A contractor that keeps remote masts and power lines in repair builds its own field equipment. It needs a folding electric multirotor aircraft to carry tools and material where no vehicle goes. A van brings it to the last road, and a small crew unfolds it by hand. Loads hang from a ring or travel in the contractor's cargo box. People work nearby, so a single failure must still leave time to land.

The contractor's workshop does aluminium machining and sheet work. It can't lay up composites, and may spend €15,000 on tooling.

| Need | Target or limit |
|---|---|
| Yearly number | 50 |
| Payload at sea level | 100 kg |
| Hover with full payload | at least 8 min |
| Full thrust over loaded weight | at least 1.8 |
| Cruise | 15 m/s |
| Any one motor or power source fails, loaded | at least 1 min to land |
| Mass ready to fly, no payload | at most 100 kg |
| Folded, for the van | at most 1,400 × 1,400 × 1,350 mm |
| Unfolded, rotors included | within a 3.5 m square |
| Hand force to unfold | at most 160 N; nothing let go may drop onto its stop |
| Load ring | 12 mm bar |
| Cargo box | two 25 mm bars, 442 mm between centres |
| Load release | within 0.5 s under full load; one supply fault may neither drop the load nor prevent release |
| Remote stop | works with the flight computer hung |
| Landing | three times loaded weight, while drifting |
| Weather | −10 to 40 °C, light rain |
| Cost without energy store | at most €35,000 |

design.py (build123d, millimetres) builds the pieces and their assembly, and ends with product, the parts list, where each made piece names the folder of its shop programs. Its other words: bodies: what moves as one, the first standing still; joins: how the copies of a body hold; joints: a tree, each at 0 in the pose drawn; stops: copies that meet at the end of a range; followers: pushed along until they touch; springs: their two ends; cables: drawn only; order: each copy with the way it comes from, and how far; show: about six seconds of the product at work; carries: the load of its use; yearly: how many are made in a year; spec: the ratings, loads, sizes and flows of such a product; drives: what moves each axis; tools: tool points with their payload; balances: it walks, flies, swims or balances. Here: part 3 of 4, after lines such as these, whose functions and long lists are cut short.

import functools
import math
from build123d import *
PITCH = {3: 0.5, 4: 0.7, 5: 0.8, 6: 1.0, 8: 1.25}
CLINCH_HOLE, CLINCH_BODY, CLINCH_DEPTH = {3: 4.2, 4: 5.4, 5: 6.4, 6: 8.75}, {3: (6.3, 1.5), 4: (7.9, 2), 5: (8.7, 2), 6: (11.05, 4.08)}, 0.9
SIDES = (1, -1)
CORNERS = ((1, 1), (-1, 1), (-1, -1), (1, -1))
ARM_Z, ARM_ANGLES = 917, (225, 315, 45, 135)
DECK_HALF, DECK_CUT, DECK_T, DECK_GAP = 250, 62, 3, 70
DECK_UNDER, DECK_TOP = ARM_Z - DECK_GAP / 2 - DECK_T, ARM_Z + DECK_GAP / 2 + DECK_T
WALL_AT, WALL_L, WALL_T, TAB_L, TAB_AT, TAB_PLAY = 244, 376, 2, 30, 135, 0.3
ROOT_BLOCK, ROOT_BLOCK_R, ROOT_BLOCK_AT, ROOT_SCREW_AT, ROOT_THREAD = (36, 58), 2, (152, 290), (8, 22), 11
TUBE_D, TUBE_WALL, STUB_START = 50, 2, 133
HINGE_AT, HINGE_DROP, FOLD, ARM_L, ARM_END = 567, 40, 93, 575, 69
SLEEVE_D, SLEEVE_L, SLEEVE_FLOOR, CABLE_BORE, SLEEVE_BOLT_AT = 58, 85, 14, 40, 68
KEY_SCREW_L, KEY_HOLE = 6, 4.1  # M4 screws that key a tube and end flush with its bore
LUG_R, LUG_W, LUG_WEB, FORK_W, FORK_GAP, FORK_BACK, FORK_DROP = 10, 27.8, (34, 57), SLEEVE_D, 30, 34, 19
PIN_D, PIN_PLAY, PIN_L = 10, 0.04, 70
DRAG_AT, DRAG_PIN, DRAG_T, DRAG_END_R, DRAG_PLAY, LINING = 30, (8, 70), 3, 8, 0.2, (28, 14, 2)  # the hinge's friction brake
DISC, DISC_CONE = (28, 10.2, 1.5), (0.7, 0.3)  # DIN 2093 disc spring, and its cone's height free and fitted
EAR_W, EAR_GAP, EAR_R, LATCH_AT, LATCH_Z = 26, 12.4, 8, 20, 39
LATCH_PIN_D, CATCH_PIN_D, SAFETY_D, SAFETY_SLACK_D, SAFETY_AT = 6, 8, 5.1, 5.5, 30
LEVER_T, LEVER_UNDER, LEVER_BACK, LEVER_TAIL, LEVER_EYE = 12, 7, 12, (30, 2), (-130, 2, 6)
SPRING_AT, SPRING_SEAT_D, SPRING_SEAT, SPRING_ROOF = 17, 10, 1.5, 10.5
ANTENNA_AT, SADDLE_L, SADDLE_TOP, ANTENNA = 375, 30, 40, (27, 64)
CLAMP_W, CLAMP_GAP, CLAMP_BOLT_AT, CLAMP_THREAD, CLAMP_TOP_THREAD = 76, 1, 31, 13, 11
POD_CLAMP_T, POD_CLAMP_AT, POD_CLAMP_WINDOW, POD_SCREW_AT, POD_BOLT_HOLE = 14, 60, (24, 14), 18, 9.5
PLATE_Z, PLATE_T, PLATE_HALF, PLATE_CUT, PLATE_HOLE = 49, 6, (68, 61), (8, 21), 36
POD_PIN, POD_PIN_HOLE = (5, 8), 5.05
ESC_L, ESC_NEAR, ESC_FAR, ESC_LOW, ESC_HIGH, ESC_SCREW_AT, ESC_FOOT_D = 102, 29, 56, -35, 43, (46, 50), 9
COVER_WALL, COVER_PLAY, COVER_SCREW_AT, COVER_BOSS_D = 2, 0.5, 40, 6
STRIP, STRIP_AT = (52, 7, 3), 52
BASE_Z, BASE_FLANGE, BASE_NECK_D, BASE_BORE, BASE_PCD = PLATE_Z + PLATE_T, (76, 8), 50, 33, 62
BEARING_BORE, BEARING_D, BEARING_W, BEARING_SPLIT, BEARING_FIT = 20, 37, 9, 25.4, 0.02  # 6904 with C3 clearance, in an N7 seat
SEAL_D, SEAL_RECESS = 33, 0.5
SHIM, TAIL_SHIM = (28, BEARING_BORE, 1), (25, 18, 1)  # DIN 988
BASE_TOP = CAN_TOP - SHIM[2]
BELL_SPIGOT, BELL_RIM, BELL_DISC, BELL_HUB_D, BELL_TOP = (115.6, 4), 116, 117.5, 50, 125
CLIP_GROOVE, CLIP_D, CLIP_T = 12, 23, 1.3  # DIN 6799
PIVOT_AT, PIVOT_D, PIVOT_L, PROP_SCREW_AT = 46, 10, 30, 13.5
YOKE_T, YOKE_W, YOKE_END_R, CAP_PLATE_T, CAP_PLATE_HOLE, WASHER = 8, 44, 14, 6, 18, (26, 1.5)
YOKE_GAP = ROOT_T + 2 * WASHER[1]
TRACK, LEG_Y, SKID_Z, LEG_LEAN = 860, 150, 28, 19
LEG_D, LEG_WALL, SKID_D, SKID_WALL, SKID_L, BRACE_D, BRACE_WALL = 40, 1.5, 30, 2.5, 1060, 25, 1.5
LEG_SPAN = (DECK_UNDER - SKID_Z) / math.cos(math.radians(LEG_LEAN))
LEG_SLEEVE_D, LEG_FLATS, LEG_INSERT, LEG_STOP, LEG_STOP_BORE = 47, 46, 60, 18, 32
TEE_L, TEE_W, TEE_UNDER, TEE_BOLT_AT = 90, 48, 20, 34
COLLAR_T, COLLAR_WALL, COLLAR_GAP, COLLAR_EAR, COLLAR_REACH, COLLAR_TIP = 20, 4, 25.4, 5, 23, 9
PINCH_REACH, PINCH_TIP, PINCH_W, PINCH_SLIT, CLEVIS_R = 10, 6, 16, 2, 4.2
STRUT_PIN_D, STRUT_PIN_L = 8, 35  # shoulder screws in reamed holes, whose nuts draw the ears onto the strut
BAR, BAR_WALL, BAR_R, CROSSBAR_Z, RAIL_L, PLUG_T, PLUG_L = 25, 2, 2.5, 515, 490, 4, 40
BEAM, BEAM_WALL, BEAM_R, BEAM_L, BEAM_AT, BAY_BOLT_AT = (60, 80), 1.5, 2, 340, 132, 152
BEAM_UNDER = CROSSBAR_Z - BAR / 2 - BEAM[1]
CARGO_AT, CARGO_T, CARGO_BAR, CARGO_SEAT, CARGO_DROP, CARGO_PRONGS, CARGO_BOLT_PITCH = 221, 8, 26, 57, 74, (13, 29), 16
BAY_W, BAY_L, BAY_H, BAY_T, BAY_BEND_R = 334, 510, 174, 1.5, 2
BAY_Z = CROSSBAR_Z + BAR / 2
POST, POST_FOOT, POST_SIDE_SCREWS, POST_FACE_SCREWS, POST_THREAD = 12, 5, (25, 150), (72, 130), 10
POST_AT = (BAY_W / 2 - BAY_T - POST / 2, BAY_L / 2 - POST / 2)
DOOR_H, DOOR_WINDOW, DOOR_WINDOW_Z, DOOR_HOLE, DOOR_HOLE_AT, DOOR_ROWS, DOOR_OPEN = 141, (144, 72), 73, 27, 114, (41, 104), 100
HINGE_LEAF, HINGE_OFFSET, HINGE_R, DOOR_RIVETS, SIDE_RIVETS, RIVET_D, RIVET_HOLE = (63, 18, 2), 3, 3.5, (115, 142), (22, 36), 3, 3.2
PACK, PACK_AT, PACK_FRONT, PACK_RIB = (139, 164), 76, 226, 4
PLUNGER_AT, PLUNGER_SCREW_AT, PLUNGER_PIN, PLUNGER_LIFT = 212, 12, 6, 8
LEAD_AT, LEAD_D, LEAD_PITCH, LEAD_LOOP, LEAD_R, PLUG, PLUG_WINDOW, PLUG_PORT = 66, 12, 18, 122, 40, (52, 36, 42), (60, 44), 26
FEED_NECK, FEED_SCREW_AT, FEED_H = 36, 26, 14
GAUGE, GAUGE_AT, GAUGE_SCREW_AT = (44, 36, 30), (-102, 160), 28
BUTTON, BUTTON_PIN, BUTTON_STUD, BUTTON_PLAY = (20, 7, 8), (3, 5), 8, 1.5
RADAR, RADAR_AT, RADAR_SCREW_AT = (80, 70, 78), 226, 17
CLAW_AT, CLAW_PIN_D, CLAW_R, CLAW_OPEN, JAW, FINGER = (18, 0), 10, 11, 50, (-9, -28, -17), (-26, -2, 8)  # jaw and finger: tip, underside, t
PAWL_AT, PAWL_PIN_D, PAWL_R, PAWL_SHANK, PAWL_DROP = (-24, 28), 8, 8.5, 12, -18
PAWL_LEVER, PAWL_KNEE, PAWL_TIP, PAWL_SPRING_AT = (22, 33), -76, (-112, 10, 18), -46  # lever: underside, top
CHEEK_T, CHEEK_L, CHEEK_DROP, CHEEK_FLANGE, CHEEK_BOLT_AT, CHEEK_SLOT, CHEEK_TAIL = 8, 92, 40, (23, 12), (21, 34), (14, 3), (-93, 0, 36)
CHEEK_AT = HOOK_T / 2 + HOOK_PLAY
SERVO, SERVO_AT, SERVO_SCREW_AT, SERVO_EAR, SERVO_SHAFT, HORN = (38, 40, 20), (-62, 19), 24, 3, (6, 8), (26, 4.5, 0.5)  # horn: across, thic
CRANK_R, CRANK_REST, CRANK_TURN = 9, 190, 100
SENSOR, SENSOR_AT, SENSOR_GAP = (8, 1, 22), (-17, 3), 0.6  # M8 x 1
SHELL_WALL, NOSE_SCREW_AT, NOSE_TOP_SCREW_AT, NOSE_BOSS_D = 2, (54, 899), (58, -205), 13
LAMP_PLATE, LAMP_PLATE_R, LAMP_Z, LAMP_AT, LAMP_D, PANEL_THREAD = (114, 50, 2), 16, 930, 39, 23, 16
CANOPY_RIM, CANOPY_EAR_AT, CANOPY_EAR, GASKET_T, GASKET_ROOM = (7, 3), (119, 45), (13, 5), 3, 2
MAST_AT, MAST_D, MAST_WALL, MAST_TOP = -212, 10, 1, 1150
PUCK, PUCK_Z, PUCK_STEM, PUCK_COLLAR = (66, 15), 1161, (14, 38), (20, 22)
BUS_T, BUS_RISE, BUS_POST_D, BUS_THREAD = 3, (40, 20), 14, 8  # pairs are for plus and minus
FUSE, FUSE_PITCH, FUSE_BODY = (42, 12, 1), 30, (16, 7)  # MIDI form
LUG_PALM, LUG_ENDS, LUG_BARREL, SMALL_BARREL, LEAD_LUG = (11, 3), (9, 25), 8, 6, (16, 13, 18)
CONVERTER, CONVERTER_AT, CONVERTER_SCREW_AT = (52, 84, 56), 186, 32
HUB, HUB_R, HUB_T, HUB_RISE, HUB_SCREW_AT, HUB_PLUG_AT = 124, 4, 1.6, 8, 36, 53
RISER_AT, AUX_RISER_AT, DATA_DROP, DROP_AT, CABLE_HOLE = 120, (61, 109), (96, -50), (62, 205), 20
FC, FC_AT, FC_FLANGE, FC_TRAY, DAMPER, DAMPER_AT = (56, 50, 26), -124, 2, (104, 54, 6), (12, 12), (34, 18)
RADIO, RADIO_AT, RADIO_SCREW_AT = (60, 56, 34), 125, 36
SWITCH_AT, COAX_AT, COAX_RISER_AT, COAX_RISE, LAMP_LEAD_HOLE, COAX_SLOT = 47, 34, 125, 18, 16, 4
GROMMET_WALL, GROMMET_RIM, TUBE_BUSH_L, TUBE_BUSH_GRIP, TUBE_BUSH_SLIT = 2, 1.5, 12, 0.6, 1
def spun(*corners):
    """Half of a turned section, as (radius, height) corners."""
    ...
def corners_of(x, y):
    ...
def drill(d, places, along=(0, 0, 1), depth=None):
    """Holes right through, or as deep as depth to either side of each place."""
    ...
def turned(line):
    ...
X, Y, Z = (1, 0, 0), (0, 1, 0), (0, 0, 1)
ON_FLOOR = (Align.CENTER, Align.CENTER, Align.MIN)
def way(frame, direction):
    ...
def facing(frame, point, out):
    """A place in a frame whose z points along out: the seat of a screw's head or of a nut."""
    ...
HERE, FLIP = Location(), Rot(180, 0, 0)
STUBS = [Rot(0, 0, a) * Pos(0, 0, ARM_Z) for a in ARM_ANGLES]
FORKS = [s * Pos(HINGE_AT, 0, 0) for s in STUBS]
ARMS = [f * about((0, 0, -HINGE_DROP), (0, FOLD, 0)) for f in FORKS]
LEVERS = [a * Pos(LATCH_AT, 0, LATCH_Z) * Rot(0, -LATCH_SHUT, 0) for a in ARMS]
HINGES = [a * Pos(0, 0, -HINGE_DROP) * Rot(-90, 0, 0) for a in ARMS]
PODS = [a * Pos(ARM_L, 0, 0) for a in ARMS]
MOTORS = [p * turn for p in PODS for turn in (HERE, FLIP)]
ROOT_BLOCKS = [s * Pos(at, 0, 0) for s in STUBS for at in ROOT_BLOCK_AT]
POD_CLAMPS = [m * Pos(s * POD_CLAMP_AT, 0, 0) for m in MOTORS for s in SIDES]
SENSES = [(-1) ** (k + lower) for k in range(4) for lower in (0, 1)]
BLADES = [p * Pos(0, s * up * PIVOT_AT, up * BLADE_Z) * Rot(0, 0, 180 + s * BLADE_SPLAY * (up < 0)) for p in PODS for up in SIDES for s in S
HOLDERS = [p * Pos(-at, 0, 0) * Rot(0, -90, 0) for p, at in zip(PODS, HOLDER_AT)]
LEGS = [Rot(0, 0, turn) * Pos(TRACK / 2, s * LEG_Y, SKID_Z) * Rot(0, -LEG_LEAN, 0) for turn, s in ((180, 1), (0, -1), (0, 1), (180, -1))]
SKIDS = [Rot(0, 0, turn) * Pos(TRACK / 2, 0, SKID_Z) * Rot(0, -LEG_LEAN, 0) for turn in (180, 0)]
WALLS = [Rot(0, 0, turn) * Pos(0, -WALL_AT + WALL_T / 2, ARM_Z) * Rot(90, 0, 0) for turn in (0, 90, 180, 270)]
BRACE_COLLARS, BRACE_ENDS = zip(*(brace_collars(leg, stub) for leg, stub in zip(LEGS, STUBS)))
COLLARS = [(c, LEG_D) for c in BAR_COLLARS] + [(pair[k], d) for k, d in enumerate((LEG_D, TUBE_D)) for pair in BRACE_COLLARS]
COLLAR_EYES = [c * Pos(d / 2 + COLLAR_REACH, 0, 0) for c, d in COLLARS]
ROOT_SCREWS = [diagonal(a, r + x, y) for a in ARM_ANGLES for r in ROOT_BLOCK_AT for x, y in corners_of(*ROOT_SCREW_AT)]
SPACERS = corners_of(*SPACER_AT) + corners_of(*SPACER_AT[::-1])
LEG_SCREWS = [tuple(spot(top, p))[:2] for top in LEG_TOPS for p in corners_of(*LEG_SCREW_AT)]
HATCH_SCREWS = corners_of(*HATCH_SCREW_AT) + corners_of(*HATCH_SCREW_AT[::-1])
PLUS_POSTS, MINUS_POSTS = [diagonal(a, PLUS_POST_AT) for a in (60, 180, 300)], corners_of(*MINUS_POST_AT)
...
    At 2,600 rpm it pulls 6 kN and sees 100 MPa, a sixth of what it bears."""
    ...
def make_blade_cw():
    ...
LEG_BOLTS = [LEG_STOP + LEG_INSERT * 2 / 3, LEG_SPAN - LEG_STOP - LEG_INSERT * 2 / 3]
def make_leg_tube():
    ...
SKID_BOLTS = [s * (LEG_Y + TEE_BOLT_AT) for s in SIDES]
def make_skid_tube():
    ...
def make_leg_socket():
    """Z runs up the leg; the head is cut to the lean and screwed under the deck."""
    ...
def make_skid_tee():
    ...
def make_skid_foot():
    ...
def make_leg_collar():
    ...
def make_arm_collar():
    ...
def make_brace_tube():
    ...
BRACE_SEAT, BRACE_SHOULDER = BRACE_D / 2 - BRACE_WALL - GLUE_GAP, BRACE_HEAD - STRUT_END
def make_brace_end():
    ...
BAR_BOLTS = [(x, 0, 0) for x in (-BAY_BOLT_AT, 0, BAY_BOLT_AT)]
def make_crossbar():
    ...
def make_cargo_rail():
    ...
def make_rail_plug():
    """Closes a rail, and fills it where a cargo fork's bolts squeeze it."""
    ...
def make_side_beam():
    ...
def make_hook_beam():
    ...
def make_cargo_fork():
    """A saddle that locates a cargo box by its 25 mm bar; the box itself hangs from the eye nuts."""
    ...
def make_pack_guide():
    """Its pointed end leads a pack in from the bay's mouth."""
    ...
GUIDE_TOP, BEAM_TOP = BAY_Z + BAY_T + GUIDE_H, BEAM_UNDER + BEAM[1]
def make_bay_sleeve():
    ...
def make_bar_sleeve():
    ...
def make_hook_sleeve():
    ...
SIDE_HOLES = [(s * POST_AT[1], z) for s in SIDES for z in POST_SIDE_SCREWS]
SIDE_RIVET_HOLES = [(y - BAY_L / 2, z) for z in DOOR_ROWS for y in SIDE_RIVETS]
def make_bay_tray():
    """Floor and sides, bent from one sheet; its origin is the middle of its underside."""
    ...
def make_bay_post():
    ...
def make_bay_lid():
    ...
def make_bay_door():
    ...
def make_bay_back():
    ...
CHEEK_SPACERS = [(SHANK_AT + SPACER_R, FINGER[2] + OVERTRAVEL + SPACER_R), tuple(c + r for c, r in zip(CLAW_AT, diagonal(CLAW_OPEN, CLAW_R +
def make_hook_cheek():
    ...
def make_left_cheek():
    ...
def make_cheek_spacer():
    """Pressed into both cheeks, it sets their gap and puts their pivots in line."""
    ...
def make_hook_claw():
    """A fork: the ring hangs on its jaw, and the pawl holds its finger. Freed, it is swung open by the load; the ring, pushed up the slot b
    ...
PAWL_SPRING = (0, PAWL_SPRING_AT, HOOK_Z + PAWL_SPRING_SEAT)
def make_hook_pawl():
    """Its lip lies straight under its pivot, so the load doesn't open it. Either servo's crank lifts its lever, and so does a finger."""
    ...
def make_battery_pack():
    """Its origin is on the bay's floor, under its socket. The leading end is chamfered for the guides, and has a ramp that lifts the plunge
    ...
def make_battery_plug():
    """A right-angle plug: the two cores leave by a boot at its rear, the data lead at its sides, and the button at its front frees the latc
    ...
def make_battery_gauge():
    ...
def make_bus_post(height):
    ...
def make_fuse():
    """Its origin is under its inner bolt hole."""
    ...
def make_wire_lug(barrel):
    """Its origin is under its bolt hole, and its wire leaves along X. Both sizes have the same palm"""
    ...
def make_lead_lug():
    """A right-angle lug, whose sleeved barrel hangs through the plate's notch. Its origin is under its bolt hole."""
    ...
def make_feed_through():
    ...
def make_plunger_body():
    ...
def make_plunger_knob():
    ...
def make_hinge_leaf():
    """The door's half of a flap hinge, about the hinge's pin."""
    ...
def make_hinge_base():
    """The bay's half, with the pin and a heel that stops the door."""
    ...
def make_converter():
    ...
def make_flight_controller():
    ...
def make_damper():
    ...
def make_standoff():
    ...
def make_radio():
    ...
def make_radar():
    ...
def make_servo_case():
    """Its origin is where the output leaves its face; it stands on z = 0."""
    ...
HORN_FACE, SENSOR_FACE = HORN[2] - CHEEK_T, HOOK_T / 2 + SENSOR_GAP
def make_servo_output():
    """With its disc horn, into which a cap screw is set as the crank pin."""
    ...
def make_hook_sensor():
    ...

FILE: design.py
def panel_unit(face, depth):
    r = PANEL_THREAD / 2
    return turned([(0, 4), (face / 2, 4, 2.5), (face / 2, 0), (r, 0), (r, -depth), (0, -depth)])


LAMP_L, SWITCH_L = 22, 24


def make_lamp():
    return panel_unit(LAMP_D, LAMP_L)


def make_arming_switch():
    return panel_unit(20, SWITCH_L)


def make_antenna():
    d, high = ANTENNA
    return turned([(0, high), (d / 2 - 0.5, high, 3), (d / 2, 0), (9, 0), (9, -7), (0, -7)])


def make_gnss_puck():
    (d, high), (stem, long), (collar, deep) = PUCK, PUCK_STEM, PUCK_COLLAR
    roof = MAST_TOP - PUCK_Z
    return turned([(0, high), (d / 2 - 1, high, 7), (d / 2, 0, 3), (stem / 2, 0), (stem / 2, deep - long), (collar / 2, deep - long, 2), (collar / 2, -long, 2),
                   (MAST_BORE / 2, -long), (MAST_BORE / 2, roof), (0, roof)])


def make_safety_pin():
    return turned([(0, 16), (3, 16), (3, 13), (5.5, 13, 1), (5.5, 10), (3.5, 8), (3.5, 0), (2.5, 0), (2.5, -EAR_W - 0.2), (2.9, -EAR_W - 1.2), (2.5, -EAR_W - 2.2), (2.5, -EAR_W - 4), (0, -EAR_W - 4)])


def make_button_stud():
    """Screwed into the post, it stands through the door's slot. Its origin is on the door's outer face."""
    r, (pin, high), tip = BUTTON[1] / 2, BUTTON_PIN, -BAY_T - BUTTON_STUD
    return turned([(0, high), (pin / 2, high), (pin / 2, 0), (r, 0), (r, -BAY_T), (2, -BAY_T), (2, tip + 0.5), (1.5, tip), (0, tip)])


def make_button_wing():
    """Across the slot its spring holds the door shut; turned upright, it lets the door pass."""
    with BuildPart() as wing:
        with BuildSketch():
            SlotOverall(*BUTTON[:2])
        extrude(amount=BUTTON[2])
        fillet(wing.edges().group_by(Axis.Z)[-1], 2)
        drill(BUTTON_PIN[0] + 0.1, [(0, 0)], depth=BUTTON_PIN[1])
    return wing.part


EYE_NUT_H = 9.5


def make_eye_nut():
    with BuildPart() as nut:
        Cylinder(7, EYE_NUT_H, align=ON_FLOOR)
        with Locations((0, 0, EYE_NUT_H + 8)):
            Torus(9, 2.5, rotation=(90, 0, 0))
        drill(6, [(0, 0)], depth=EYE_NUT_H)
    return nut.part


# ---------------------------------------------------------------- standard parts

SOCKET = {3: 2.5, 4: 3, 5: 4, 6: 5, 8: 6}
CAP_HEAD = {3: 5.5, 4: 7, 5: 8.5, 6: 10, 8: 13}
PLAIN_WASHER, THIN_NUT = (16, 8.4, 1.6), {8: (13, 4), 16: (24, 8)}
SHOULDER = {8: (6, 11, 13, 5.5, 4), 10: (8, 13, 16, 7, 5)}  # ISO 7379: thread, its length, head, its height, key
NUT = {4: (7, 3.2, 5), 5: (8, 4.7, 6.2), 6: (10, 5.2, 7), 8: (13, 6.8, 9.2)}


def socket_screw(line, top, key):
    with BuildPart() as screw:
        revolve(spun(*line), Axis.Z)
        with BuildSketch(Plane.XY.offset(top)):
            RegularPolygon(key / 2, 6, major_radius=False)
        extrude(amount=-0.55 * top, mode=Mode.SUBTRACT)
    return screw.part


def shank(d, length):
    return [(d / 2, 0), (d / 2, 0.5 - length), (d / 2 - 0.5, -length), (0, -length)]


def make_cap_screw(d, length):
    r = CAP_HEAD[d] / 2
    return socket_screw([(0, d), (0.9 * r, d), (r, 0.9 * d), (r, 0), *shank(d, length)], d, SOCKET[d])


def make_button_screw(d, length):
    r, high = (1.9 if d < 6 else 1.75) * d / 2, 0.55 * d
    return socket_screw([(0, high), (0.45 * r, high), (0.85 * r, 0.5 * high), (r, 0.15 * high), (r, 0), *shank(d, length)], high, 0.6 * d)


def make_shoulder_screw(d, length):
    size, long, head, high, key = SHOULDER[d]
    r, tip = (d - PIN_PLAY) / 2, -length - long
    return socket_screw([(0, high), (head / 2 - 0.6, high), (head / 2, high - 0.6), (head / 2, 0), (r, 0), (r, -length), (size / 2, -length), (size / 2, tip + 0.5), (size / 2 - 0.5, tip), (0, tip)], high, key)


def make_locknut(d):
    flats, high, top = NUT[d]
    with BuildPart() as nut:
        with BuildSketch():
            RegularPolygon(flats / 2, 6, major_radius=False)
        extrude(amount=high)
        Cylinder(0.45 * flats, top, align=ON_FLOOR)
        Hole(d / 2)
    return nut.part


def make_clinch_nut(d):
    (body, high), shank = CLINCH_BODY[d], CLINCH_HOLE[d]
    return turned([(d / 2, high), (body / 2, high), (body / 2, 0), (shank / 2, 0), (shank / 2, -CLINCH_DEPTH), (d / 2, -CLINCH_DEPTH)])


def make_grommet(hole, panel):
    """Its origin is on the face from which it is pushed in."""
    r, bore, rim = hole / 2, hole / 2 - GROMMET_WALL, GROMMET_RIM
    return turned([(bore, rim), (r + GROMMET_WALL, rim, 1), (r + GROMMET_WALL, 0), (r, 0), (r, -panel), (r + 0.8, -panel), (r - 0.5, -panel - rim), (bore, -panel - rim)])


def make_thin_nut(d):
    flats, high = THIN_NUT[d]
    with BuildPart() as nut:
        with BuildSketch():
            RegularPolygon(flats / 2, 6, major_radius=False)
        extrude(amount=high)
        Hole(d / 2)
    return nut.part


def make_flat_ring(outside, bore, thick):
    return turned([(bore / 2, 0), (outside / 2, 0), (outside / 2, thick), (bore / 2, thick)])


def make_disc_spring():
    """As fitted."""
    (outside, bore, thick), cone = DISC, DISC_CONE[1]
    return turned([(outside / 2, 0), (outside / 2, thick), (bore / 2, cone + thick), (bore / 2, cone)])


def make_dowel(d, length):
    r, end = d / 2, d / 10
    return turned([(0, 0), (r - end, 0), (r, end), (r, length - end), (r - end, length), (0, length)])


def make_rivet(grip):
    r, head = RIVET_D / 2, 0.875 * RIVET_D
    return turned([(0, 1.6), (r, 1.4), (head, 0), (r, 0), (r, -grip), (head, -grip), (r, -grip - 1.4), (0, -grip - 1.6)])


def make_e_clip():
    with BuildPart() as clip:
        with BuildSketch():
            Circle(CLIP_D / 2)
            Circle(CLIP_GROOVE / 2, mode=Mode.SUBTRACT)
            Rectangle(CLIP_D, 0.86 * CLIP_GROOVE, align=(Align.MIN, Align.CENTER), mode=Mode.SUBTRACT)
        extrude(amount=CLIP_T)
    return clip.part


def make_inner_ring():
    with BuildPart() as ring:
        extrude(*tube(BEARING_SPLIT, (BEARING_SPLIT - BEARING_BORE) / 2, 0, BEARING_W))
    return ring.part


def make_outer_ring():
    lip, seal, top = BEARING_SPLIT / 2 + 0.2, SEAL_D / 2, BEARING_W - SEAL_RECESS
    return turned([(lip, SEAL_RECESS), (seal, SEAL_RECESS), (seal, 0), (BEARING_D / 2, 0), (BEARING_D / 2, BEARING_W), (seal, BEARING_W), (seal, top), (lip, top)])


if __name__ == "__main__":
    cap, button, locknut, bush = functools.cache(make_cap_screw), functools.cache(make_button_screw), functools.cache(make_locknut), make_flanged_bush()
    side_wall, spacer, root_block, pod_clamp = make_side_wall(), make_deck_spacer(), make_root_block(), make_pod_clamp()
    tall_post, short_post, feed, converter, standoff, damper = make_bus_post(BUS_RISE[0]), make_bus_post(BUS_RISE[1]), make_feed_through(), make_converter(), make_standoff(), make_damper()
    stub, arm, fork, socket, lever, spring, pin = make_stub_tube(), make_arm_tube(), make_hinge_fork(), make_hinge_socket(), make_latch_lever(), make_latch_spring(), make_shoulder_screw(PIN_D, PIN_L)
    latch_pin, catch_pin, safety_pin, holder, arm_cap = make_dowel(LATCH_PIN_D, EAR_W), make_dowel(CATCH_PIN_D, EAR_W), make_safety_pin(), make_blade_holder(), make_arm_cap()
    tongue = make_holder_tongue()
    plate, esc, cover, strip, base, stator, ring = make_motor_plate(), make_motor_controller(), make_pod_cover(), make_light_strip(), make_motor_base(), make_stator(), make_magnet_ring()
    bell, shaft, shaft_clip, shim, tail_shim = make_motor_bell(), make_motor_shaft(), make_e_clip(), make_flat_ring(*SHIM), make_flat_ring(*TAIL_SHIM)
    drag_arm, drag_pin, lining, disc = make_drag_arm(), make_dowel(*DRAG_PIN), make_flat_ring(*LINING), make_disc_spring()
    inner_ring, outer_ring, servo, output = make_inner_ring(), make_outer_ring(), make_servo_case(), make_servo_output()
    yoke, cap_plate, washer, pivot, blade_ccw, blade_cw = make_blade_yoke(), make_cap_plate(), make_blade_washer(), make_shoulder_screw(PIVOT_D, PIVOT_L), make_blade_ccw(), make_blade_cw()
    leg, skid, leg_socket, tee, foot, leg_collar, arm_collar = make_leg_tube(), make_skid_tube(), make_leg_socket(), make_skid_tee(), make_skid_foot(), make_leg_collar(), make_arm_collar()

    brace, brace_end, crossbar, rail, rail_plug, side_beam = make_brace_tube(), make_brace_end(), make_crossbar(), make_cargo_rail(), make_rail_plug(), make_side_beam()
    cargo_fork, guide, post, eye_nut, rivet = make_cargo_fork(), make_pack_guide(), make_bay_post(), make_eye_nut(), make_rivet(BAY_T + HINGE_LEAF[2])
    pack, plug, plunger, knob, leaf, hinge_base = make_battery_pack(), make_battery_plug(), make_plunger_body(), make_plunger_knob(), make_hinge_leaf(), make_hinge_base()
    lamp, panel_nut, saddle, antenna = make_lamp(), make_thin_nut(PANEL_THREAD), make_antenna_saddle(), make_antenna()
    deck_grommet, wall_grommet, clinch_nut, tube_bush = make_grommet(CABLE_HOLE, DECK_T), make_grommet(LAMP_LEAD_HOLE, WALL_T), functools.cache(make_clinch_nut), make_tube_bush()
    bay_sleeve, bar_sleeve, hook_sleeve, plain_washer, cheek_spacer = make_bay_sleeve(), make_bar_sleeve(), make_hook_sleeve(), make_flat_ring(*PLAIN_WASHER), make_cheek_spacer()
    fuse, wire_lug, small_lug, lead_lug = make_fuse(), make_wire_lug(LUG_BARREL), make_wire_lug(SMALL_BARREL), make_lead_lug()
    liner, exit_bush, pod_pin, strut_pin = make_hinge_liner(), make_exit_bush(), make_dowel(*POD_PIN), make_shoulder_screw(STRUT_PIN_D, STRUT_PIN_L)
    ALONG_X, UPRIGHT, CAP_Z, DECK_FLOOR = Rot(0, 90, 0), Rot(90, 0, 0), BELL_TOP + YOKE_T + YOKE_GAP, DECK_UNDER + DECK_T
    EARS, CHEEKS = COLLAR_GAP / 2 + COLLAR_EAR, CHEEK_AT + CHEEK_T

    assembly = Compound(children=[
        Pos(0, 0, DECK_UNDER) * make_lower_deck(),  # Lower deck-1
        Pos(0, 0, DECK_TOP - DECK_T) * make_upper_deck(),  # Upper deck-1
        WALLS[0] * make_front_wall(),  # Front wall-1
        *[WALLS[0] * Pos(*p) * FLIP * clinch_nut(4) for p in NOSE_NUTS],  # Nose nut
        *[WALLS[0] * Pos(*p, WALL_T) * wall_grommet for p in LAMP_LEADS],  # Wall grommet
        *[Pos(*p, z) * deck_grommet for z, places in ((DECK_FLOOR, DROPS), (DECK_TOP, RISERS)) for p in places],  # Deck grommet
        *[w * side_wall for w in WALLS[1::2]],  # Side wall
        WALLS[2] * make_rear_wall(),  # Rear wall-1
        *[Pos(*p, DECK_FLOOR) * spacer for p in SPACERS + HATCH_SCREWS],  # Deck spacer
        *[Pos(*p, z) * turn * button(4, 10) for z, turn, places in ((DECK_TOP, HERE, SPACERS), (DECK_UNDER, FLIP, SPACERS + HATCH_SCREWS)) for p in places],  # Spacer screw
        *[b * root_block for b in ROOT_BLOCKS],  # Root block
        *[Pos(*p, z) * turn * cap(6, 12) for z, turn in ((DECK_UNDER, FLIP), (DECK_TOP, HERE)) for p in ROOT_SCREWS],  # Root screw
        *[facing(b, (0, ROOT_BLOCK[1] / 2, 0), Y) * button(4, KEY_SCREW_L) for b in ROOT_BLOCKS],  # Block screw
        *[Pos(*p, DECK_FLOOR) * short_post for p in MINUS_POSTS],  # Short bus post
        *[Pos(*p, DECK_FLOOR) * tall_post for p in PLUS_POSTS + FUSE_POSTS],  # Tall bus post
        *[Pos(*p, DECK_UNDER) * FLIP * button(5, 10) for p in PLUS_POSTS + MINUS_POSTS + FUSE_POSTS],  # Post screw
        BUSES[0] * make_bus_plate(),  # Bus plate-1
        BUSES[1] * make_minus_plate(),  # Minus plate-1
        *[bus * Pos(*p, BUS_T) * button(5, 10) for bus, places in zip(BUSES, BUS_POSTS) for p in places],  # Bus screw
        *[bus * Pos(*p) * FLIP * clinch_nut(5) for bus, places in zip(BUSES, BUS_NUTS) for p in places],  # Bus nut
        *[bus * Pos(*p) * FLIP * clinch_nut(6) for bus, places in zip(BUSES, TERMINAL_NUTS) for p in places],  # Terminal nut
        *[place * fuse for place in FUSES[:8]],  # Motor fuse
        *[place * fuse for place in FUSES[8:]],  # Converter fuse
        *[place * Pos(x, 0, FUSE[2]) * button(5, 10) for place in FUSES for x in (0, FUSE_PITCH)],  # Fuse screw
        *[place * wire_lug for place in PLUS_LUGS[:8] + MINUS_LUGS[:8]],  # Wire lug
        *[place * small_lug for place in PLUS_LUGS[8:] + MINUS_LUGS[8:]],  # Small lug
        *[place * Pos(0, 0, LUG_PALM[1]) * button(5, 10) for place in MINUS_LUGS],  # Lug screw
        *[place * lead_lug for place in LEAD_LUGS],  # Lead lug
        *[place * Pos(0, 0, LUG_PALM[1]) * button(6, 12) for place in LEAD_LUGS],  # Terminal screw
        *[Pos(s * LEAD_AT, 0, DECK_UNDER) * feed for s in SIDES],  # Feed-through
        *[Pos(*p, DECK_FLOOR) * button(4, 10) for p in FEED_SCREWS],  # Feed-through screw
        *[Pos(s * CONVERTER_AT, 0, DECK_FLOOR) * converter for s in SIDES],  # Converter
        *[Pos(*p, DECK_UNDER) * FLIP * button(4, 10) for p in CONVERTER_SCREWS],  # Converter screw
        facing(HERE, (SWITCH_AT, WALL_AT + WALL_T / 2, ARM_Z), Y) * make_arming_switch(),  # Arming switch-1
        Pos(0, 0, DECK_TOP) * make_hatch(),  # Hatch-1
        *[Pos(*p, HATCH_TOP) * button(4, 12) for p in HATCH_SCREWS],  # Hatch screw
        *[Pos(*p, HATCH_TOP) * standoff for p in HUB_SCREWS],  # Standoff
        Pos(0, 0, HUB_Z) * make_hub_board(),  # Hub board-1
        *[Pos(*p, HUB_Z + HUB_T) * button(3, 6) for p in HUB_SCREWS],  # Avionics screw
        *[Pos(*p, DECK_TOP) * damper for p in DAMPERS],  # Damper
        Pos(0, FC_AT, TRAY_Z) * make_controller_tray(),  # Controller tray-1
        Pos(0, FC_AT, FC_Z) * make_flight_controller(),  # Flight controller-1
        *[Pos(*p, FC_Z + FC_FLANGE) * button(3, 12) for p in DAMPERS],  # Tray screw
        Pos(0, RADIO_AT, DECK_TOP) * make_radio(),  # Radio-1
        *[Pos(*p, DECK_TOP + 3) * button(3, 6) for p in RADIO_SCREWS],  # Avionics screw
        Pos(0, 0, DECK_TOP) * make_canopy_gasket(),  # Canopy gasket-1
        Pos(0, 0, DECK_TOP) * make_canopy(),  # Canopy-1
        *[Pos(*p, DECK_TOP + CANOPY_EAR[1]) * button(3, 8) for p in CANOPY_SCREWS + NOSE_TOP_SCREWS],  # Canopy screw
        Pos(0, 0, DECK_TOP) * make_nose(),  # Nose-1
        *[Pos(s * NOSE_SCREW_AT[0], NOSE_FACE, NOSE_SCREW_AT[1]) * UPRIGHT * cap(4, 55) for s in SIDES],  # Nose screw
        Pos(0, NOSE_FACE, LAMP_Z) * UPRIGHT * make_lamp_plate(),  # Lamp plate-1
        *[Pos(s * LAMP_AT, NOSE_FACE - LAMP_PLATE[2], LAMP_Z) * UPRIGHT * lamp for s in SIDES],  # Lamp
        *[Pos(s * LAMP_AT, NOSE_FACE + SHELL_WALL, LAMP_Z) * UPRIGHT * FLIP * panel_nut for s in SIDES],  # Panel nut
        Pos(SWITCH_AT, WALL_AT - WALL_T / 2, ARM_Z) * UPRIGHT * panel_nut,  # Panel nut-3
        Pos(0, MAST_AT, DECK_TOP) * make_mast(),  # Mast-1
        Pos(0, MAST_AT, PUCK_Z) * make_gnss_puck(),  # GNSS puck-1
        *[s * Pos(ANTENNA_AT, 0, 0) * Rot(0, 0, turn) * saddle for s, turn in zip(STUBS[2:], (0, 180))],  # Antenna saddle
        *[s * Pos(ANTENNA_AT, 0, SADDLE_TOP) * antenna for s in STUBS[2:]],  # Antenna

        *[s * ALONG_X * stub for s in STUBS],  # Stub tube
        *[s * Plane.YZ.offset(STUB_START).location * tube_bush for s in STUBS],  # Tube bush
        *[f * fork for f in FORKS],  # Hinge fork
        *[f * Pos(-LATCH_AT, EAR_W / 2, LATCH_Z) * UPRIGHT * catch_pin for f in FORKS],  # Catch pin
        *[facing(f, (0, s * FORK_GAP / 2, -HINGE_DROP), (0, -s, 0)) * bush for f in FORKS for s in SIDES],  # Flanged bush
        *[a * socket for a in ARMS],  # Hinge socket
        *[h * Pos(DRAG_AT, 0, -DRAG_PIN[1] / 2) * drag_pin for h in HINGES],  # Drag pin
        *[h * turn * Pos(0, 0, DRAG_ARM_AT) * drag_arm for h in HINGES for turn in (HERE, FLIP)],  # Drag arm
        *[h * turn * Pos(0, 0, FORK_W / 2) * lining for h in HINGES for turn in (HERE, FLIP)],  # Drag lining
        *[h * Pos(0, 0, at) * disc for h in HINGES for at in DISCS_AT],  # Disc spring
        *[h * Pos(0, 0, DISCS_AT[1] + DISC[2] + DISC_CONE[1]) * pin for h in HINGES],  # Hinge pin
        *[h * FLIP * Pos(0, 0, DISCS_AT[0]) * plain_washer for h in HINGES],  # Hinge washer
        *[h * FLIP * Pos(0, 0, DISCS_AT[0] + PLAIN_WASHER[2]) * locknut(8) for h in HINGES],  # Hinge nut
        *[a * ALONG_X * arm for a in ARMS],  # Arm tube
        *[facing(f, (s * SLEEVE_BOLT_AT, 0, up * SLEEVE_D / 2), (0, 0, up)) * button(4, KEY_SCREW_L) for s, halves in ((-1, FORKS), (1, ARMS)) for f in halves for up in SIDES],  # Sleeve bolt
        *[facing(f, (0, 0, 0), (s, 0, 0)) * liner for s, halves in ((-1, FORKS), (1, ARMS)) for f in halves],  # Hinge liner
        *[a * Pos(LATCH_AT, EAR_W / 2, LATCH_Z) * UPRIGHT * latch_pin for a in ARMS],  # Latch pin
        *[place * lever for place in LEVERS],  # Latch lever
        *[a * Pos(SPRING_SEAT_AT, 0, SLEEVE_D / 2 - SPRING_SEAT) * spring for a in ARMS],  # Latch spring
        Pos(PAWL_SPRING) * spring,  # Latch spring-5
        *[facing(place, (LEVER_EYE[0], LEVER_T / 2, LEVER_EYE[1]), Y) * safety_pin for place in LEVERS],  # Safety pin
        *[place * holder for place in HOLDERS],  # Blade holder
        *[a * tongue for a in ARMS],  # Holder tongue

        *[p * Pos(ARM_END, 0, 0) * ALONG_X * arm_cap for p in PODS],  # Arm cap
        *[m * Rot(-90, 0, 0) * exit_bush for m in MOTORS],  # Exit bush
        *[c * pod_clamp for c in POD_CLAMPS],  # Pod clamp
        *[m * Pos(POD_CLAMP_AT, 0, TUBE_D / 2 - TUBE_WALL) * pod_pin for m in MOTORS],  # Pod pin
        *[c * Pos(0, CLAMP_BOLT_AT, PLATE_Z) * cap(5, 60) for c in POD_CLAMPS],  # Pod bolt
        *[m * Pos(*at, BASE_Z) * button(5, 14) for m in MOTORS for at in POD_SCREWS],  # Pod screw
        *[m * Pos(0, 0, PLATE_Z) * plate for m in MOTORS],  # Motor plate
        *[m * esc for m in MOTORS],  # Motor controller
        *[m * Pos(*at, BASE_Z) * button(4, 12) for m in MOTORS for at in ESC_SCREWS],  # Controller screw
        *[m * cover for m in MOTORS],  # Pod cover
        *[facing(m, (s * COVER_SCREW_AT, PLATE_HALF[1], 0), Y) * button(3, 10) for m in MOTORS for s in SIDES],  # Cover screw
        *[m * Pos(STRIP_AT, PLATE_HALF[1] - COVER_WALL + STRIP[2], 0) * UPRIGHT * strip for m in MOTORS],  # Light strip
        *[m * base for m in MOTORS],  # Motor base
        *[m * Pos(*at, PLATE_Z) * FLIP * cap(6, 14) for m in MOTORS for at in BASE_SCREWS],  # Motor screw
        *[m * stator for m in MOTORS],  # Stator
        *[m * Pos(0, 0, z) * outer_ring for m in MOTORS for z in (BASE_Z, BASE_TOP - BEARING_W)],  # Bearing outer ring
        *[m * Pos(0, 0, z) * inner_ring for m in MOTORS for z in (BASE_Z, BASE_TOP - BEARING_W)],  # Bearing inner ring
        *[m * shaft for m in MOTORS],  # Motor shaft
        *[m * Pos(0, 0, BASE_TOP) * shim for m in MOTORS],  # Shaft shim
        *[m * Pos(0, 0, GROOVE_HIGH) * tail_shim for m in MOTORS],  # Tail shim
        *[m * Pos(0, 0, GROOVE_HIGH) * FLIP * shaft_clip for m in MOTORS],  # Shaft clip
        *[m * bell for m in MOTORS],  # Motor bell
        *[m * ring for m in MOTORS],  # Magnet ring
        *[m * Pos(0, 0, BELL_TOP) * yoke for m in MOTORS],  # Blade yoke
        *[m * Pos(0, 0, CAP_Z) * cap_plate for m in MOTORS],  # Cap plate
        *[m * Pos(*at, CAP_Z + CAP_PLATE_T) * cap(5, 40) for m in MOTORS for at in PROP_SCREWS],  # Propeller screw
        *[m * Pos(*at, BELL_TOP) * FLIP * pivot for m in MOTORS for at in PIVOTS],  # Blade pivot
        *[m * Pos(*at, CAP_Z + CAP_PLATE_T) * locknut(8) for m in MOTORS for at in PIVOTS],  # Blade nut
        *[m * Pos(*at, z) * washer for m in MOTORS for z in (BELL_TOP + YOKE_T, CAP_Z - WASHER[1]) for at in PIVOTS],  # Blade washer
        *[b * blade_ccw for k, b in enumerate(BLADES) if SENSES[k // 2] > 0],  # Blade CCW
        *[b * blade_cw for k, b in enumerate(BLADES) if SENSES[k // 2] < 0],  # Blade CW

        *[place * Pos(0, 0, LEG_SPAN) * leg_socket for place in LEGS],  # Leg socket
        *[Pos(*p, DECK_FLOOR) * button(5, 10) for p in LEG_SCREWS],  # Leg screw
        *[place * leg for place in LEGS],  # Leg tube
        *[place * Rot(0, 0, turn) * tee for place, turn in zip(LEGS, (0, 180, 0, 180))],  # Skid tee
        *[facing(place, (0, s * LEG_FLATS / 2, at), (0, s, 0)) * button(5, 55) for at in LEG_BOLTS for place, s in zip(LEGS, SIDES * 2)],  # Leg bolt
        *[facing(place, (0, -s * LEG_FLATS / 2, at), (0, -s, 0)) * locknut(5) for at in LEG_BOLTS for place, s in zip(LEGS, SIDES * 2)],  # Leg nut
        *[facing(place, (-TEE_W / 2, at, 0), (-1, 0, 0)) * button(5, 55) for place in SKIDS for at in SKID_BOLTS],  # Leg bolt
        *[facing(place, (TEE_W / 2, at, 0), X) * locknut(5) for place in SKIDS for at in SKID_BOLTS],  # Leg nut
        *[place * UPRIGHT * skid for place in SKIDS],  # Skid tube
        *[facing(place, (0, s * SKID_L / 2, 0), (0, s, 0)) * foot for place in SKIDS for s in SIDES],  # Skid foot
        *[c * leg_collar for c, d in COLLARS if d == LEG_D],  # Leg collar
        *[c * arm_collar for c, d in COLLARS if d == TUBE_D],  # Arm collar
        *[facing(c, (-d / 2 - PINCH_REACH, PINCH_W / 2, 0), Y) * cap(5, 16) for c, d in COLLARS],  # Pinch screw
        *[facing(eye, (0, EARS, 0), Y) * strut_pin for eye in COLLAR_EYES],  # Collar bolt
        *[facing(eye, (0, -EARS, 0), (0, -1, 0)) * locknut(6) for eye in COLLAR_EYES],  # Collar nut
        *[pair[0] * Pos(0, 0, BRACE_SHOULDER) * brace for pair in BRACE_ENDS],  # Brace tube
        *[end * brace_end for pair in BRACE_ENDS for end in pair],  # Brace end

        *[Pos(0, s * LEG_Y, CROSSBAR_Z) * crossbar for s in SIDES],  # Crossbar
        *[Rot(0, 0, turn) * Pos(BEAM_AT, 0, BEAM_UNDER + BEAM[1] / 2) * side_beam for turn in (0, 180)],  # Side beam
        Pos(0, 0, BEAM_UNDER + BEAM[1] / 2) * make_hook_beam(),  # Hook beam-1
        *[Pos(0, s * LEG_Y, RAIL_Z) * rail for s in SIDES],  # Cargo rail
        *[Pos(a * RAIL_L / 2, b * LEG_Y, RAIL_Z) * Rot(0, 90 * a, 0) * rail_plug for a, b in CORNERS],  # Rail plug
        *[Pos(a * CARGO_AT, b * (LEG_Y + BAR / 2 + CARGO_T / 2), RAIL_Z) * Rot(0, 0, 90 - 90 * a) * UPRIGHT * Pos(0, 0, -CARGO_T / 2) * cargo_fork for a, b in CORNERS],  # Cargo fork
        *[facing(HERE, (x, s * (LEG_Y + BAR / 2 + CARGO_T), RAIL_Z), (0, s, 0)) * button(4, 40) for s in SIDES for x in CARGO_BOLTS],  # Cargo bolt
        *[facing(HERE, (x, s * (LEG_Y - BAR / 2), RAIL_Z), (0, -s, 0)) * locknut(4) for s in SIDES for x in CARGO_BOLTS],  # Cargo nut
        Pos(0, 0, BAY_Z) * make_bay_tray(),  # Bay tray-1
        *[Pos(x, 0, BAY_Z + BAY_T) * guide for x, _, _ in BAR_BOLTS],  # Pack guide
        *[Pos(*p, BEAM_TOP) * bay_sleeve for p in BAY_BOLTS],  # Bay sleeve
        *[Pos(*p, z) * bar_sleeve for z in (BAY_Z, BEAM_UNDER) for p in BAY_BOLTS],  # Bar sleeve
        *[Pos(*p, GUIDE_TOP) * cap(6, 150) for p in BAY_BOLTS],  # Bay bolt
        *[Pos(*p, RAIL_Z - BAR / 2) * FLIP * eye_nut for p in BAY_BOLTS[:4]],  # Eye nut
        *[Pos(*p, RAIL_Z - BAR / 2) * FLIP * locknut(6) for p in BAY_BOLTS[4:]],  # Bay nut
        *[Pos(*p, BAY_Z) * post for p in POSTS],  # Bay post
        *[facing(HERE, (s * BAY_W / 2, y, BAY_Z + z), (s, 0, 0)) * button(4, 10) for s in SIDES for y, z in SIDE_HOLES],  # Bay screw
        Pos(0, BAY_L / 2 + BAY_T, BAY_Z) * UPRIGHT * make_bay_back(),  # Bay back-1
        *[facing(HERE, (s * POST_AT[0], BAY_L / 2 + BAY_T, BAY_Z + z), Y) * button(4, 10) for s in SIDES for z in POST_FACE_SCREWS],  # Bay screw
        Pos(0, 0, BAY_Z + BAY_H) * make_bay_lid(),  # Bay lid-1
        *[Pos(*p, LID_TOP) * button(4, 10) for p in POSTS],  # Bay screw
        Pos(0, -BAY_L / 2, BAY_Z) * UPRIGHT * make_bay_door(),  # Bay door-1
        *[Pos(*DOOR_AXIS, BAY_Z + z) * leaf for z in DOOR_ROWS],  # Door hinge leaf
        *[Pos(*DOOR_AXIS, BAY_Z + z) * hinge_base for z in DOOR_ROWS],  # Door hinge base
        *[Pos(x, -BAY_L / 2 - BAY_T - HINGE_LEAF[2], BAY_Z + z) * UPRIGHT * rivet for z in DOOR_ROWS for x in DOOR_RIVETS],  # Hinge rivet
        *[Pos(BAY_W / 2 + HINGE_LEAF[2], y, BAY_Z + z) * ALONG_X * rivet for y, z in SIDE_RIVET_HOLES],  # Hinge rivet
        DOOR_BUTTON * make_button_stud(),  # Button stud-1
        DOOR_BUTTON * make_button_wing(),  # Button wing-1
        *[Pos(s * PACK_AT, 0, BAY_Z + BAY_T) * pack for s in SIDES],  # Battery pack
        *[Pos(s * PACK_AT, 0, PACK_TOP) * plug for s in SIDES],  # Battery plug
        Pos(*GAUGE_AT, LID_TOP) * make_battery_gauge(),  # Battery gauge-1
        *[Pos(*p, LID_TOP - BAY_T) * FLIP * clinch_nut(3) for p in GAUGE_SCREWS],  # Gauge nut
        *[Pos(*p, LID_TOP + 3) * button(3, 6) for p in GAUGE_SCREWS],  # Gauge screw
        *[Pos(s * PACK_AT, -PLUNGER_AT, LID_TOP) * plunger for s in SIDES],  # Plunger body
        *[Pos(s * PACK_AT, -PLUNGER_AT, LID_TOP) * knob for s in SIDES],  # Plunger knob
        *[Pos(*p, LID_TOP - BAY_T) * FLIP * clinch_nut(3) for p in PLUNGER_SCREWS],  # Plunger nut
        *[Pos(*p, LID_TOP + 3) * button(3, 6) for p in PLUNGER_SCREWS],  # Plunger screw
        Pos(0, -RADAR_AT, BAY_Z - RADAR[2]) * make_radar(),  # Radar-1
        *[Pos(*p, BAY_Z + BAY_T) * button(4, 10) for p in RADAR_SCREWS],  # Radar screw
        HOOK * Pos(0, 0, CHEEK_AT) * make_hook_cheek(),  # Hook cheek-1
        HOOK * Pos(0, 0, -CHEEK_AT) * make_left_cheek(),  # Left cheek-1
        *[HOOK * Pos(*p) * cheek_spacer for p in CHEEK_SPACERS],  # Cheek spacer
        *[Pos(*p, BEAM_TOP) * hook_sleeve for p in corners_of(*CHEEK_BOLT_AT)],  # Hook sleeve
        *[Pos(*p, BEAM_TOP) * plain_washer for p in corners_of(*CHEEK_BOLT_AT)],  # Hook washer
        *[Pos(*p, BEAM_TOP + PLAIN_WASHER[2]) * cap(8, 90) for p in corners_of(*CHEEK_BOLT_AT)],  # Hook bolt
        HOOK * make_hook_claw(),  # Hook claw-1
        HOOK * Pos(*CLAW_AT, CHEEKS) * make_shoulder_screw(CLAW_PIN_D, 2 * CHEEKS),  # Hook pin-1
        HOOK * Pos(*CLAW_AT, -CHEEKS) * FLIP * locknut(8),  # Hook nut-1
        HOOK * make_hook_pawl(),  # Hook pawl-1
        HOOK * Pos(*PAWL_AT, CHEEKS) * make_shoulder_screw(PAWL_PIN_D, 2 * CHEEKS),  # Pawl pin-1
        HOOK * Pos(*PAWL_AT, -CHEEKS) * FLIP * locknut(6),  # Pawl nut-1
        Pos(0, PAWL_SPRING_AT, BEAM_UNDER) * FLIP * cap(3, 6),  # Seat screw-1

        *[place * servo for place in SERVOS],  # Servo case
        *[place * output for place in HORNS],  # Servo output
        *[place * Pos(CRANK_R, 0, HORN_FACE) * FLIP * cap(4, 6) for place in HORNS],  # Crank screw
        *[place * Pos(s * SERVO_SCREW_AT, 0, SERVO_EAR) * button(4, 10) for place in SERVOS for s in SIDES],  # Servo screw
        HOOK * Pos(*SENSOR_AT, SENSOR_FACE) * make_hook_sensor(),  # Hook sensor-1
        HOOK * Pos(*SENSOR_AT, CHEEKS) * make_thin_nut(SENSOR[0]),  # Sensor nut-1
    ])


# ---------------------------------------------------------------- the product

ARM_NAMES = ("front left", "front right", "rear right", "rear left")
ROTOR_NAMES = [f"{arm} {level}" for arm in ARM_NAMES for level in ("upper", "lower")]
BLADE_NAMES = [f"{rotor} blade {n}" for rotor in ROTOR_NAMES for n in (1, 2)]
BLADE_COPIES = [f"Blade {'CCW' if SENSES[k // 2] > 0 else 'CW'}-{2 * SENSES[:k // 2].count(SENSES[k // 2]) + k % 2 + 1}" for k in range(16)]

BUS_COPIES, CHEEK_COPIES = ("Bus plate-1", "Minus plate-1"), ("Hook cheek-1", "Left cheek-1")


def one(name, k):
    return f"{name}-{k + 1}"


def some(name, count, k=0, skip=0):
    """The copies of the k-th set of count."""
    return [one(name, skip + k * count + n) for n in range(count)]


def put(copies, come=None, travel=60, frame=HERE, **more):
    step = {"put": [copies] if isinstance(copies, str) else copies, **more}
    return step | {"from": way(frame, come), "travel": travel} if come else step


def back(direction):
    return tuple(-v for v in direction)


def made(material, finish=None, **more):
    return {"material": material, **({"finish": finish} if finish else {}), **more}


def bought(name, finish="blackened steel", **more):
    return {"bought": name, "finish": finish, **more}


def thread(d, start, end, male=False, pitch=None):
    return {"male": male, "d": d, "pitch": pitch or PITCH[d], "from": start, "to": end}


BLACK, MATT, GLOSS, RED, PLASTIC = "#26272a anodised aluminium", "#3c3d40 anodised aluminium", "#45474b anodised aluminium", "#d81f2a paint", "#222326 plastic"
STRONG, PLAIN, SHEET, STAINLESS = "aluminium 7075-T6", "aluminium 6061-T6", "aluminium 5052-H32", "stainless steel 420"

MADE = {
    **{name: made(STRONG, BLACK) for name in (
        "Lower deck", "Upper deck", "Root block", "Stub tube", "Arm tube", "Hinge fork", "Hinge socket", "Latch lever", "Pod clamp", "Motor plate", "Motor base", "Motor bell",
        "Blade yoke", "Cap plate", "Leg socket", "Leg tube", "Skid tube", "Leg collar", "Arm collar", "Brace tube", "Hook cheek", "Left cheek", "Bay sleeve", "Bar sleeve", "Hook sleeve",
        "Hatch", "Drag arm")},
    **{name: made(PLAIN, BLACK) for name in ("Deck spacer", "Mast", "Skid tee", "Brace end", "Crossbar", "Side beam", "Hook beam", "Cargo rail", "Cargo fork", "Bay post", "Pack guide", "Cheek spacer")},
    **{name: made(SHEET, BLACK) for name in ("Front wall", "Side wall", "Rear wall", "Lamp plate", "Bay tray", "Bay back")},
    "Bay door": made(STRONG, MATT), "Bay lid": made(SHEET, GLOSS),
    **{name: made("PA12", PLASTIC) for name in ("Arm cap", "Antenna saddle", "Hinge liner", "Exit bush")},
    "Pod cover": made("ASA", PLASTIC), "Tube bush": made("rubber EPDM", "black rubber"),
    "Canopy": made("PA12", RED), "Nose": made("PA12", RED), "Rail plug": made("PA12", RED), "Holder tongue": made("PA12", RED),
    "Blade holder": made("foam", "#333437 plastic"), "Canopy gasket": made("foam", PLASTIC), "Skid foot": made("rubber EPDM", "black rubber"),
    **{name: made(STAINLESS, "stainless steel") for name in ("Motor shaft", "Hook claw", "Hook pawl")},
    "Latch spring": made("stainless spring steel 301", "stainless steel"), "Controller tray": made("stainless steel 304", "stainless steel"),
    "Flanged bush": made("phosphor bronze", "bronze"), "Blade washer": made("PTFE", PLASTIC),
    "Light strip": made("acrylic", "white plastic"), "Bus plate": made("copper", "tin"), "Minus plate": made("copper", "tin"), "Hub board": made("FR4"),
}

STANDARD = {
    "ISO7380 M3x6": ("Avionics screw",), "ISO7380 M3x8": ("Canopy screw",), "ISO7380 M3x10": ("Cover screw",), "ISO7380 M3x12": ("Tray screw",),
    "ISO7380 M4x6": ("Sleeve bolt", "Block screw"), "ISO7380 M4x12": ("Controller screw", "Hatch screw"),
    "ISO7380 M4x10": ("Spacer screw", "Feed-through screw", "Converter screw", "Bay screw", "Radar screw", "Servo screw"),
    "ISO7380 M5x10": ("Leg screw", "Post screw", "Bus screw", "Fuse screw", "Lug screw"), "ISO7380 M5x14": ("Pod screw",), "ISO7380 M5x55": ("Leg bolt",), "ISO7380 M6x12": ("Terminal screw",),
    "ISO4762 M3x6": ("Seat screw",), "ISO4762 M4x6": ("Crank screw",), "ISO4762 M5x16": ("Pinch screw",), "ISO4762 M5x40": ("Propeller screw",), "ISO4762 M5x60": ("Pod bolt",),
    "ISO4762 M6x12": ("Root screw",), "ISO4762 M6x14": ("Motor screw",), "ISO4762 M6x150": ("Bay bolt",), "ISO4762 M8x90": ("Hook bolt",),
    "ISO10511 M4": ("Cargo nut",), "ISO7040 M5": ("Leg nut",), "ISO7040 M6": ("Collar nut", "Bay nut", "Pawl nut"), "ISO7040 M8": ("Blade nut", "Hinge nut", "Hook nut"),
    "ISO7089 M8": ("Hook washer", "Hinge washer"), "ISO4035 M8x1": ("Sensor nut",), "DIN6799 12": ("Shaft clip",), "RIVET 3x3.5": ("Hinge rivet",),
    "CLINCH M3": ("Plunger nut", "Gauge nut"), "CLINCH M4": ("Nose nut",), "CLINCH M5": ("Bus nut",), "CLINCH M6": ("Terminal nut",),
}
MOTOR = "frameless brushless outrunner motor 116 x 30, 36 slots 42 poles, 67 V 48 rpm/V, 4 kW, 45 N m peak"
SERVO_NAME = "waterproof steel-gear servo 12 V 3 A, 1.5 N m, 4 N m stalled, 0.15 s for 60 degrees, with disc horn"
BEARING_NAME = "sealed deep-groove ball bearing 6904-2RS C3, 20 x 37 x 9"
PLUNGER_NAME = "flanged spring index plunger 6 mm, 8 mm lift, with a rest position at a quarter turn"
BUTTON_NAME = "spring-loaded turn button with quarter-turn detents, M4 stud, for a 1.5 mm panel"
HINGE_NAME = "flap hinge 63 x 18 with 100 degree stop"

BOUGHT = {
    **{name: bought(size) for size, names in STANDARD.items() for name in names},
    "Nose screw": bought("ISO4762 M4x55", "stainless steel"), "Plunger screw": bought("ISO7380 M3x6", "stainless steel"), "Cargo bolt": bought("ISO7380 M4x40", "stainless steel"),
    "Gauge screw": bought("ISO7380 M3x6", RED), "Panel nut": bought("ISO4035 M16x1.5", "stainless steel"),
    **{name: bought(f"shoulder screw ISO 7379, {d} x {length:g}, M{SHOULDER[d][0]}, class 12.9", material="steel", grams=grams,
                    threads=[thread(SHOULDER[d][0], (0, 0, -length), (0, 0, -length - SHOULDER[d][1]), True)])
       for name, d, length, grams in (("Blade pivot", PIVOT_D, PIVOT_L, 33), ("Hinge pin", PIN_D, PIN_L, 57), ("Collar bolt", STRUT_PIN_D, STRUT_PIN_L, 21),
                                      ("Hook pin", CLAW_PIN_D, 2 * (CHEEK_AT + CHEEK_T), 33), ("Pawl pin", PAWL_PIN_D, 2 * (CHEEK_AT + CHEEK_T), 19))},
    **{name: bought(f"hardened stainless dowel pin ISO 8734, {d} m6 x {length}", "stainless steel", material="stainless steel 420", grams=grams)
       for name, d, length, grams in (("Drag pin", *DRAG_PIN, 27), ("Latch pin", LATCH_PIN_D, EAR_W, 6), ("Catch pin", CATCH_PIN_D, EAR_W, 10), ("Pod pin", *POD_PIN, 1))},
    **{f"Blade {hand}": bought(f"folding propeller blade 56 inch {hand}, carbon prepreg on a foam core, with a bushed 10 mm eye, in balanced pairs", "#3c3d40 plastic", material="carbon fibre", grams=270)
       for hand in ("CCW", "CW")},
    "Bearing inner ring": bought(BEARING_NAME, material="bearing steel 100Cr6", grams=13), "Bearing outer ring": bought(BEARING_NAME, material="bearing steel 100Cr6", grams=24),
    **{name: bought(f"shim ring DIN 988, {bore} x {outside} x {thick}", material="steel", grams=2) for name, (outside, bore, thick) in (("Shaft shim", SHIM), ("Tail shim", TAIL_SHIM))},
    "Disc spring": bought("disc spring DIN 2093, 28 x 10.2 x 1.5, 2.2 high when free, 2.15 kN at 1.8", material="spring steel", grams=6),
    "Drag lining": bought("friction washer 28 x 14 x 2, moulded brake lining, friction 0.4", PLASTIC, material="bakelite", grams=2),
    "Button stud": bought(BUTTON_NAME, material="steel", grams=2, threads=[thread(4, (0, 0, -BAY_T), (0, 0, -BAY_T - BUTTON_STUD), True)]),
    "Button wing": bought(BUTTON_NAME, material="steel", grams=6),
    **{name: bought(f"standoff insulator {BUS_POST_D} x {height}, 660 V, with M5 brass inserts", "#8a2a22 plastic", material="PBT-GF30 V0", grams=grams,
                    threads=[thread(5, (0, 0, 0), (0, 0, BUS_THREAD)), thread(5, (0, 0, height), (0, 0, height - BUS_THREAD))])
       for name, height, grams in zip(("Tall bus post", "Short bus post"), BUS_RISE, (14, 9))},
    **{name: bought(f"bolt-down fuse {amps} A 100 V DC, MIDI form, M5", PLASTIC, material="copper", grams=5) for name, amps in (("Motor fuse", 150), ("Converter fuse", 30))},
    **{name: bought(f"sleeved crimp lug {size}", "tin", material="copper", grams=grams)
       for name, size, grams in (("Wire lug", "16 mm2, M5", 8), ("Small lug", "4 mm2, M5", 5), ("Lead lug", "50 mm2, M6, 90 degrees", 24))},
    "Eye nut": bought("small eye nut M6, eye 13", "stainless steel", material="stainless steel", grams=16, threads=[thread(6, (0, 0, 0), (0, 0, EYE_NUT_H))]),
    "Safety pin": bought("ball lock pin 5 x 26 with lanyard", material="stainless steel", grams=11),
    "Standoff": bought("hex standoff M3 x 8, male and female", "brass", material="brass", grams=2,
                       threads=[thread(3, (0, 0, 0), (0, 0, -DECK_T - 1), True), thread(3, (0, 0, HUB_RISE), (0, 0, HUB_RISE - 6))]),
    # On its four mounts the tray with the flight controller, 380 g, swings at 10 Hz upright, 6 sideways and 13 in roll. The rotors turn at 21 Hz in empty hover and at 30 loaded,
    # of which 0.37 and 0.18 get through
    "Damper": bought("silicone gel mount 12 x 12, M3 male and female, 0.12 N/mm in shear, 0.4 N/mm in compression", "black rubber", material="silicone", grams=3,
                     threads=[thread(3, (0, 0, 0), (0, 0, -DECK_T - 1), True), thread(3, (0, 0, DAMPER[1]), (0, 0, DAMPER[1] - 5))]),
    "Deck grommet": bought("slit membrane grommet for a 20 mm hole in 3 mm sheet, passing plugs to 16 mm", "black rubber", material="rubber EPDM", grams=2),
    "Wall grommet": bought("cable grommet for a 16 mm hole in 2 mm sheet", "black rubber", material="rubber EPDM", grams=1),
    "Stator": bought(MOTOR, "#4a3325 paint", material="steel", grams=1150), "Magnet ring": bought(MOTOR, "#2b2d32 paint", material="steel", grams=440),
    "Motor controller": bought("sensorless field-oriented motor controller 18S 80 V, 120 A, 200 A peak, potted, with flying leads and position light", BLACK, material="aluminium", grams=440,
                               threads=[thread(4, (x, y, PLATE_Z), (x, y, PLATE_Z - 10)) for x, y in ESC_SCREWS]
                               + [thread(3, (s * COVER_SCREW_AT, ESC_FAR, 0), (s * COVER_SCREW_AT, ESC_FAR - 8, 0)) for s in SIDES]),
    "Battery pack": bought("semi-solid lithium pouch pack 18S 66.6 V 49 Ah in a thin shell, 250 A, 490 A for 2 min, 750 A for 10 s, heated, with BMS protection, fuse, thermistor and CAN data",
                           "#17181a plastic", material="PC", grams=13000),
    "Battery plug": bought("keyed latching anti-spark battery plug, right-angle, two poles and three data pins, 100 V 450 A, 800 A peak", PLASTIC, material="PA6", grams=150),
    "Battery gauge": bought("CAN battery gauge with buzzer and bus terminator, 12 V 0.5 W", PLASTIC, material="ABS", grams=35),
    "Feed-through": bought("flanged cable gland with strain relief for two 12 mm cores", PLASTIC, material="PA6", grams=70,
                           threads=[thread(4, (0, s * FEED_SCREW_AT, 0), (0, s * FEED_SCREW_AT, -10)) for s in SIDES]),
    "Converter": bought("DC-DC converter 40 to 90 V in, 12 V 10 A out, fused, short-circuit proof, with remote sense", BLACK, material="aluminium", grams=230,
                        threads=[thread(4, (0, s * CONVERTER_SCREW_AT, 0), (0, s * CONVERTER_SCREW_AT, 10)) for s in SIDES]),
    "Flight controller": bought("flight controller 5 V 3.5 W with two supply inputs, CAN, inertial unit and barometer", "aluminium", material="aluminium", grams=110),
    "Radio": bought("control and data radio 12 V 8 W, two antenna ports and a stop output", BLACK, material="aluminium", grams=140),
    "Antenna": bought("stub antenna 1.4 GHz, 27 x 64", PLASTIC, material="ABS", grams=30),
    "GNSS puck": bought("GNSS receiver with compass 5 V 0.5 W, for a 10 mm mast", "white plastic", material="ABS", grams=55),
    "Radar": bought("radar altimeter 24 GHz, 12 V 3 W", "#3a3e45 plastic", material="PC", grams=260,
                    threads=[thread(4, (s * RADAR_SCREW_AT, 0, RADAR[2]), (s * RADAR_SCREW_AT, 0, RADAR[2] - 10)) for s in SIDES]),
    "Lamp": bought("LED lamp 12 V 3 W, M16 x 1.5", "white plastic", material="aluminium", grams=18, threads=[thread(PANEL_THREAD, (0, 0, 0), (0, 0, -LAMP_L), True, 1.5)]),
    "Arming switch": bought("latching arming and stop switch, two poles, 24 V 3 A, M16 x 1.5", "red plastic", material="stainless steel", grams=20,
                            threads=[thread(PANEL_THREAD, (0, 0, 0), (0, 0, -SWITCH_L), True, 1.5)]),
    "Servo case": bought(SERVO_NAME, BLACK, material="aluminium", grams=72),
    "Servo output": bought(SERVO_NAME, "aluminium", material="aluminium", grams=9, threads=[thread(4, (CRANK_R, 0, HORN_FACE), (CRANK_R, 0, HORN_FACE + HORN[1]))]),
    "Hook sensor": bought("flush inductive proximity sensor M8 x 1, 1.5 mm, NPN, 10 to 30 V", "stainless steel", material="stainless steel", grams=8,
                          threads=[thread(SENSOR[0], (0, 0, SENSOR[2]), (0, 0, 0), True, SENSOR[1])]),
    "Plunger body": bought(PLUNGER_NAME, material="steel", grams=12), "Plunger knob": bought(PLUNGER_NAME, "red plastic", material="steel", grams=8),
    "Door hinge leaf": bought(HINGE_NAME, BLACK, material="aluminium", grams=7), "Door hinge base": bought(HINGE_NAME, BLACK, material="aluminium", grams=7),
}
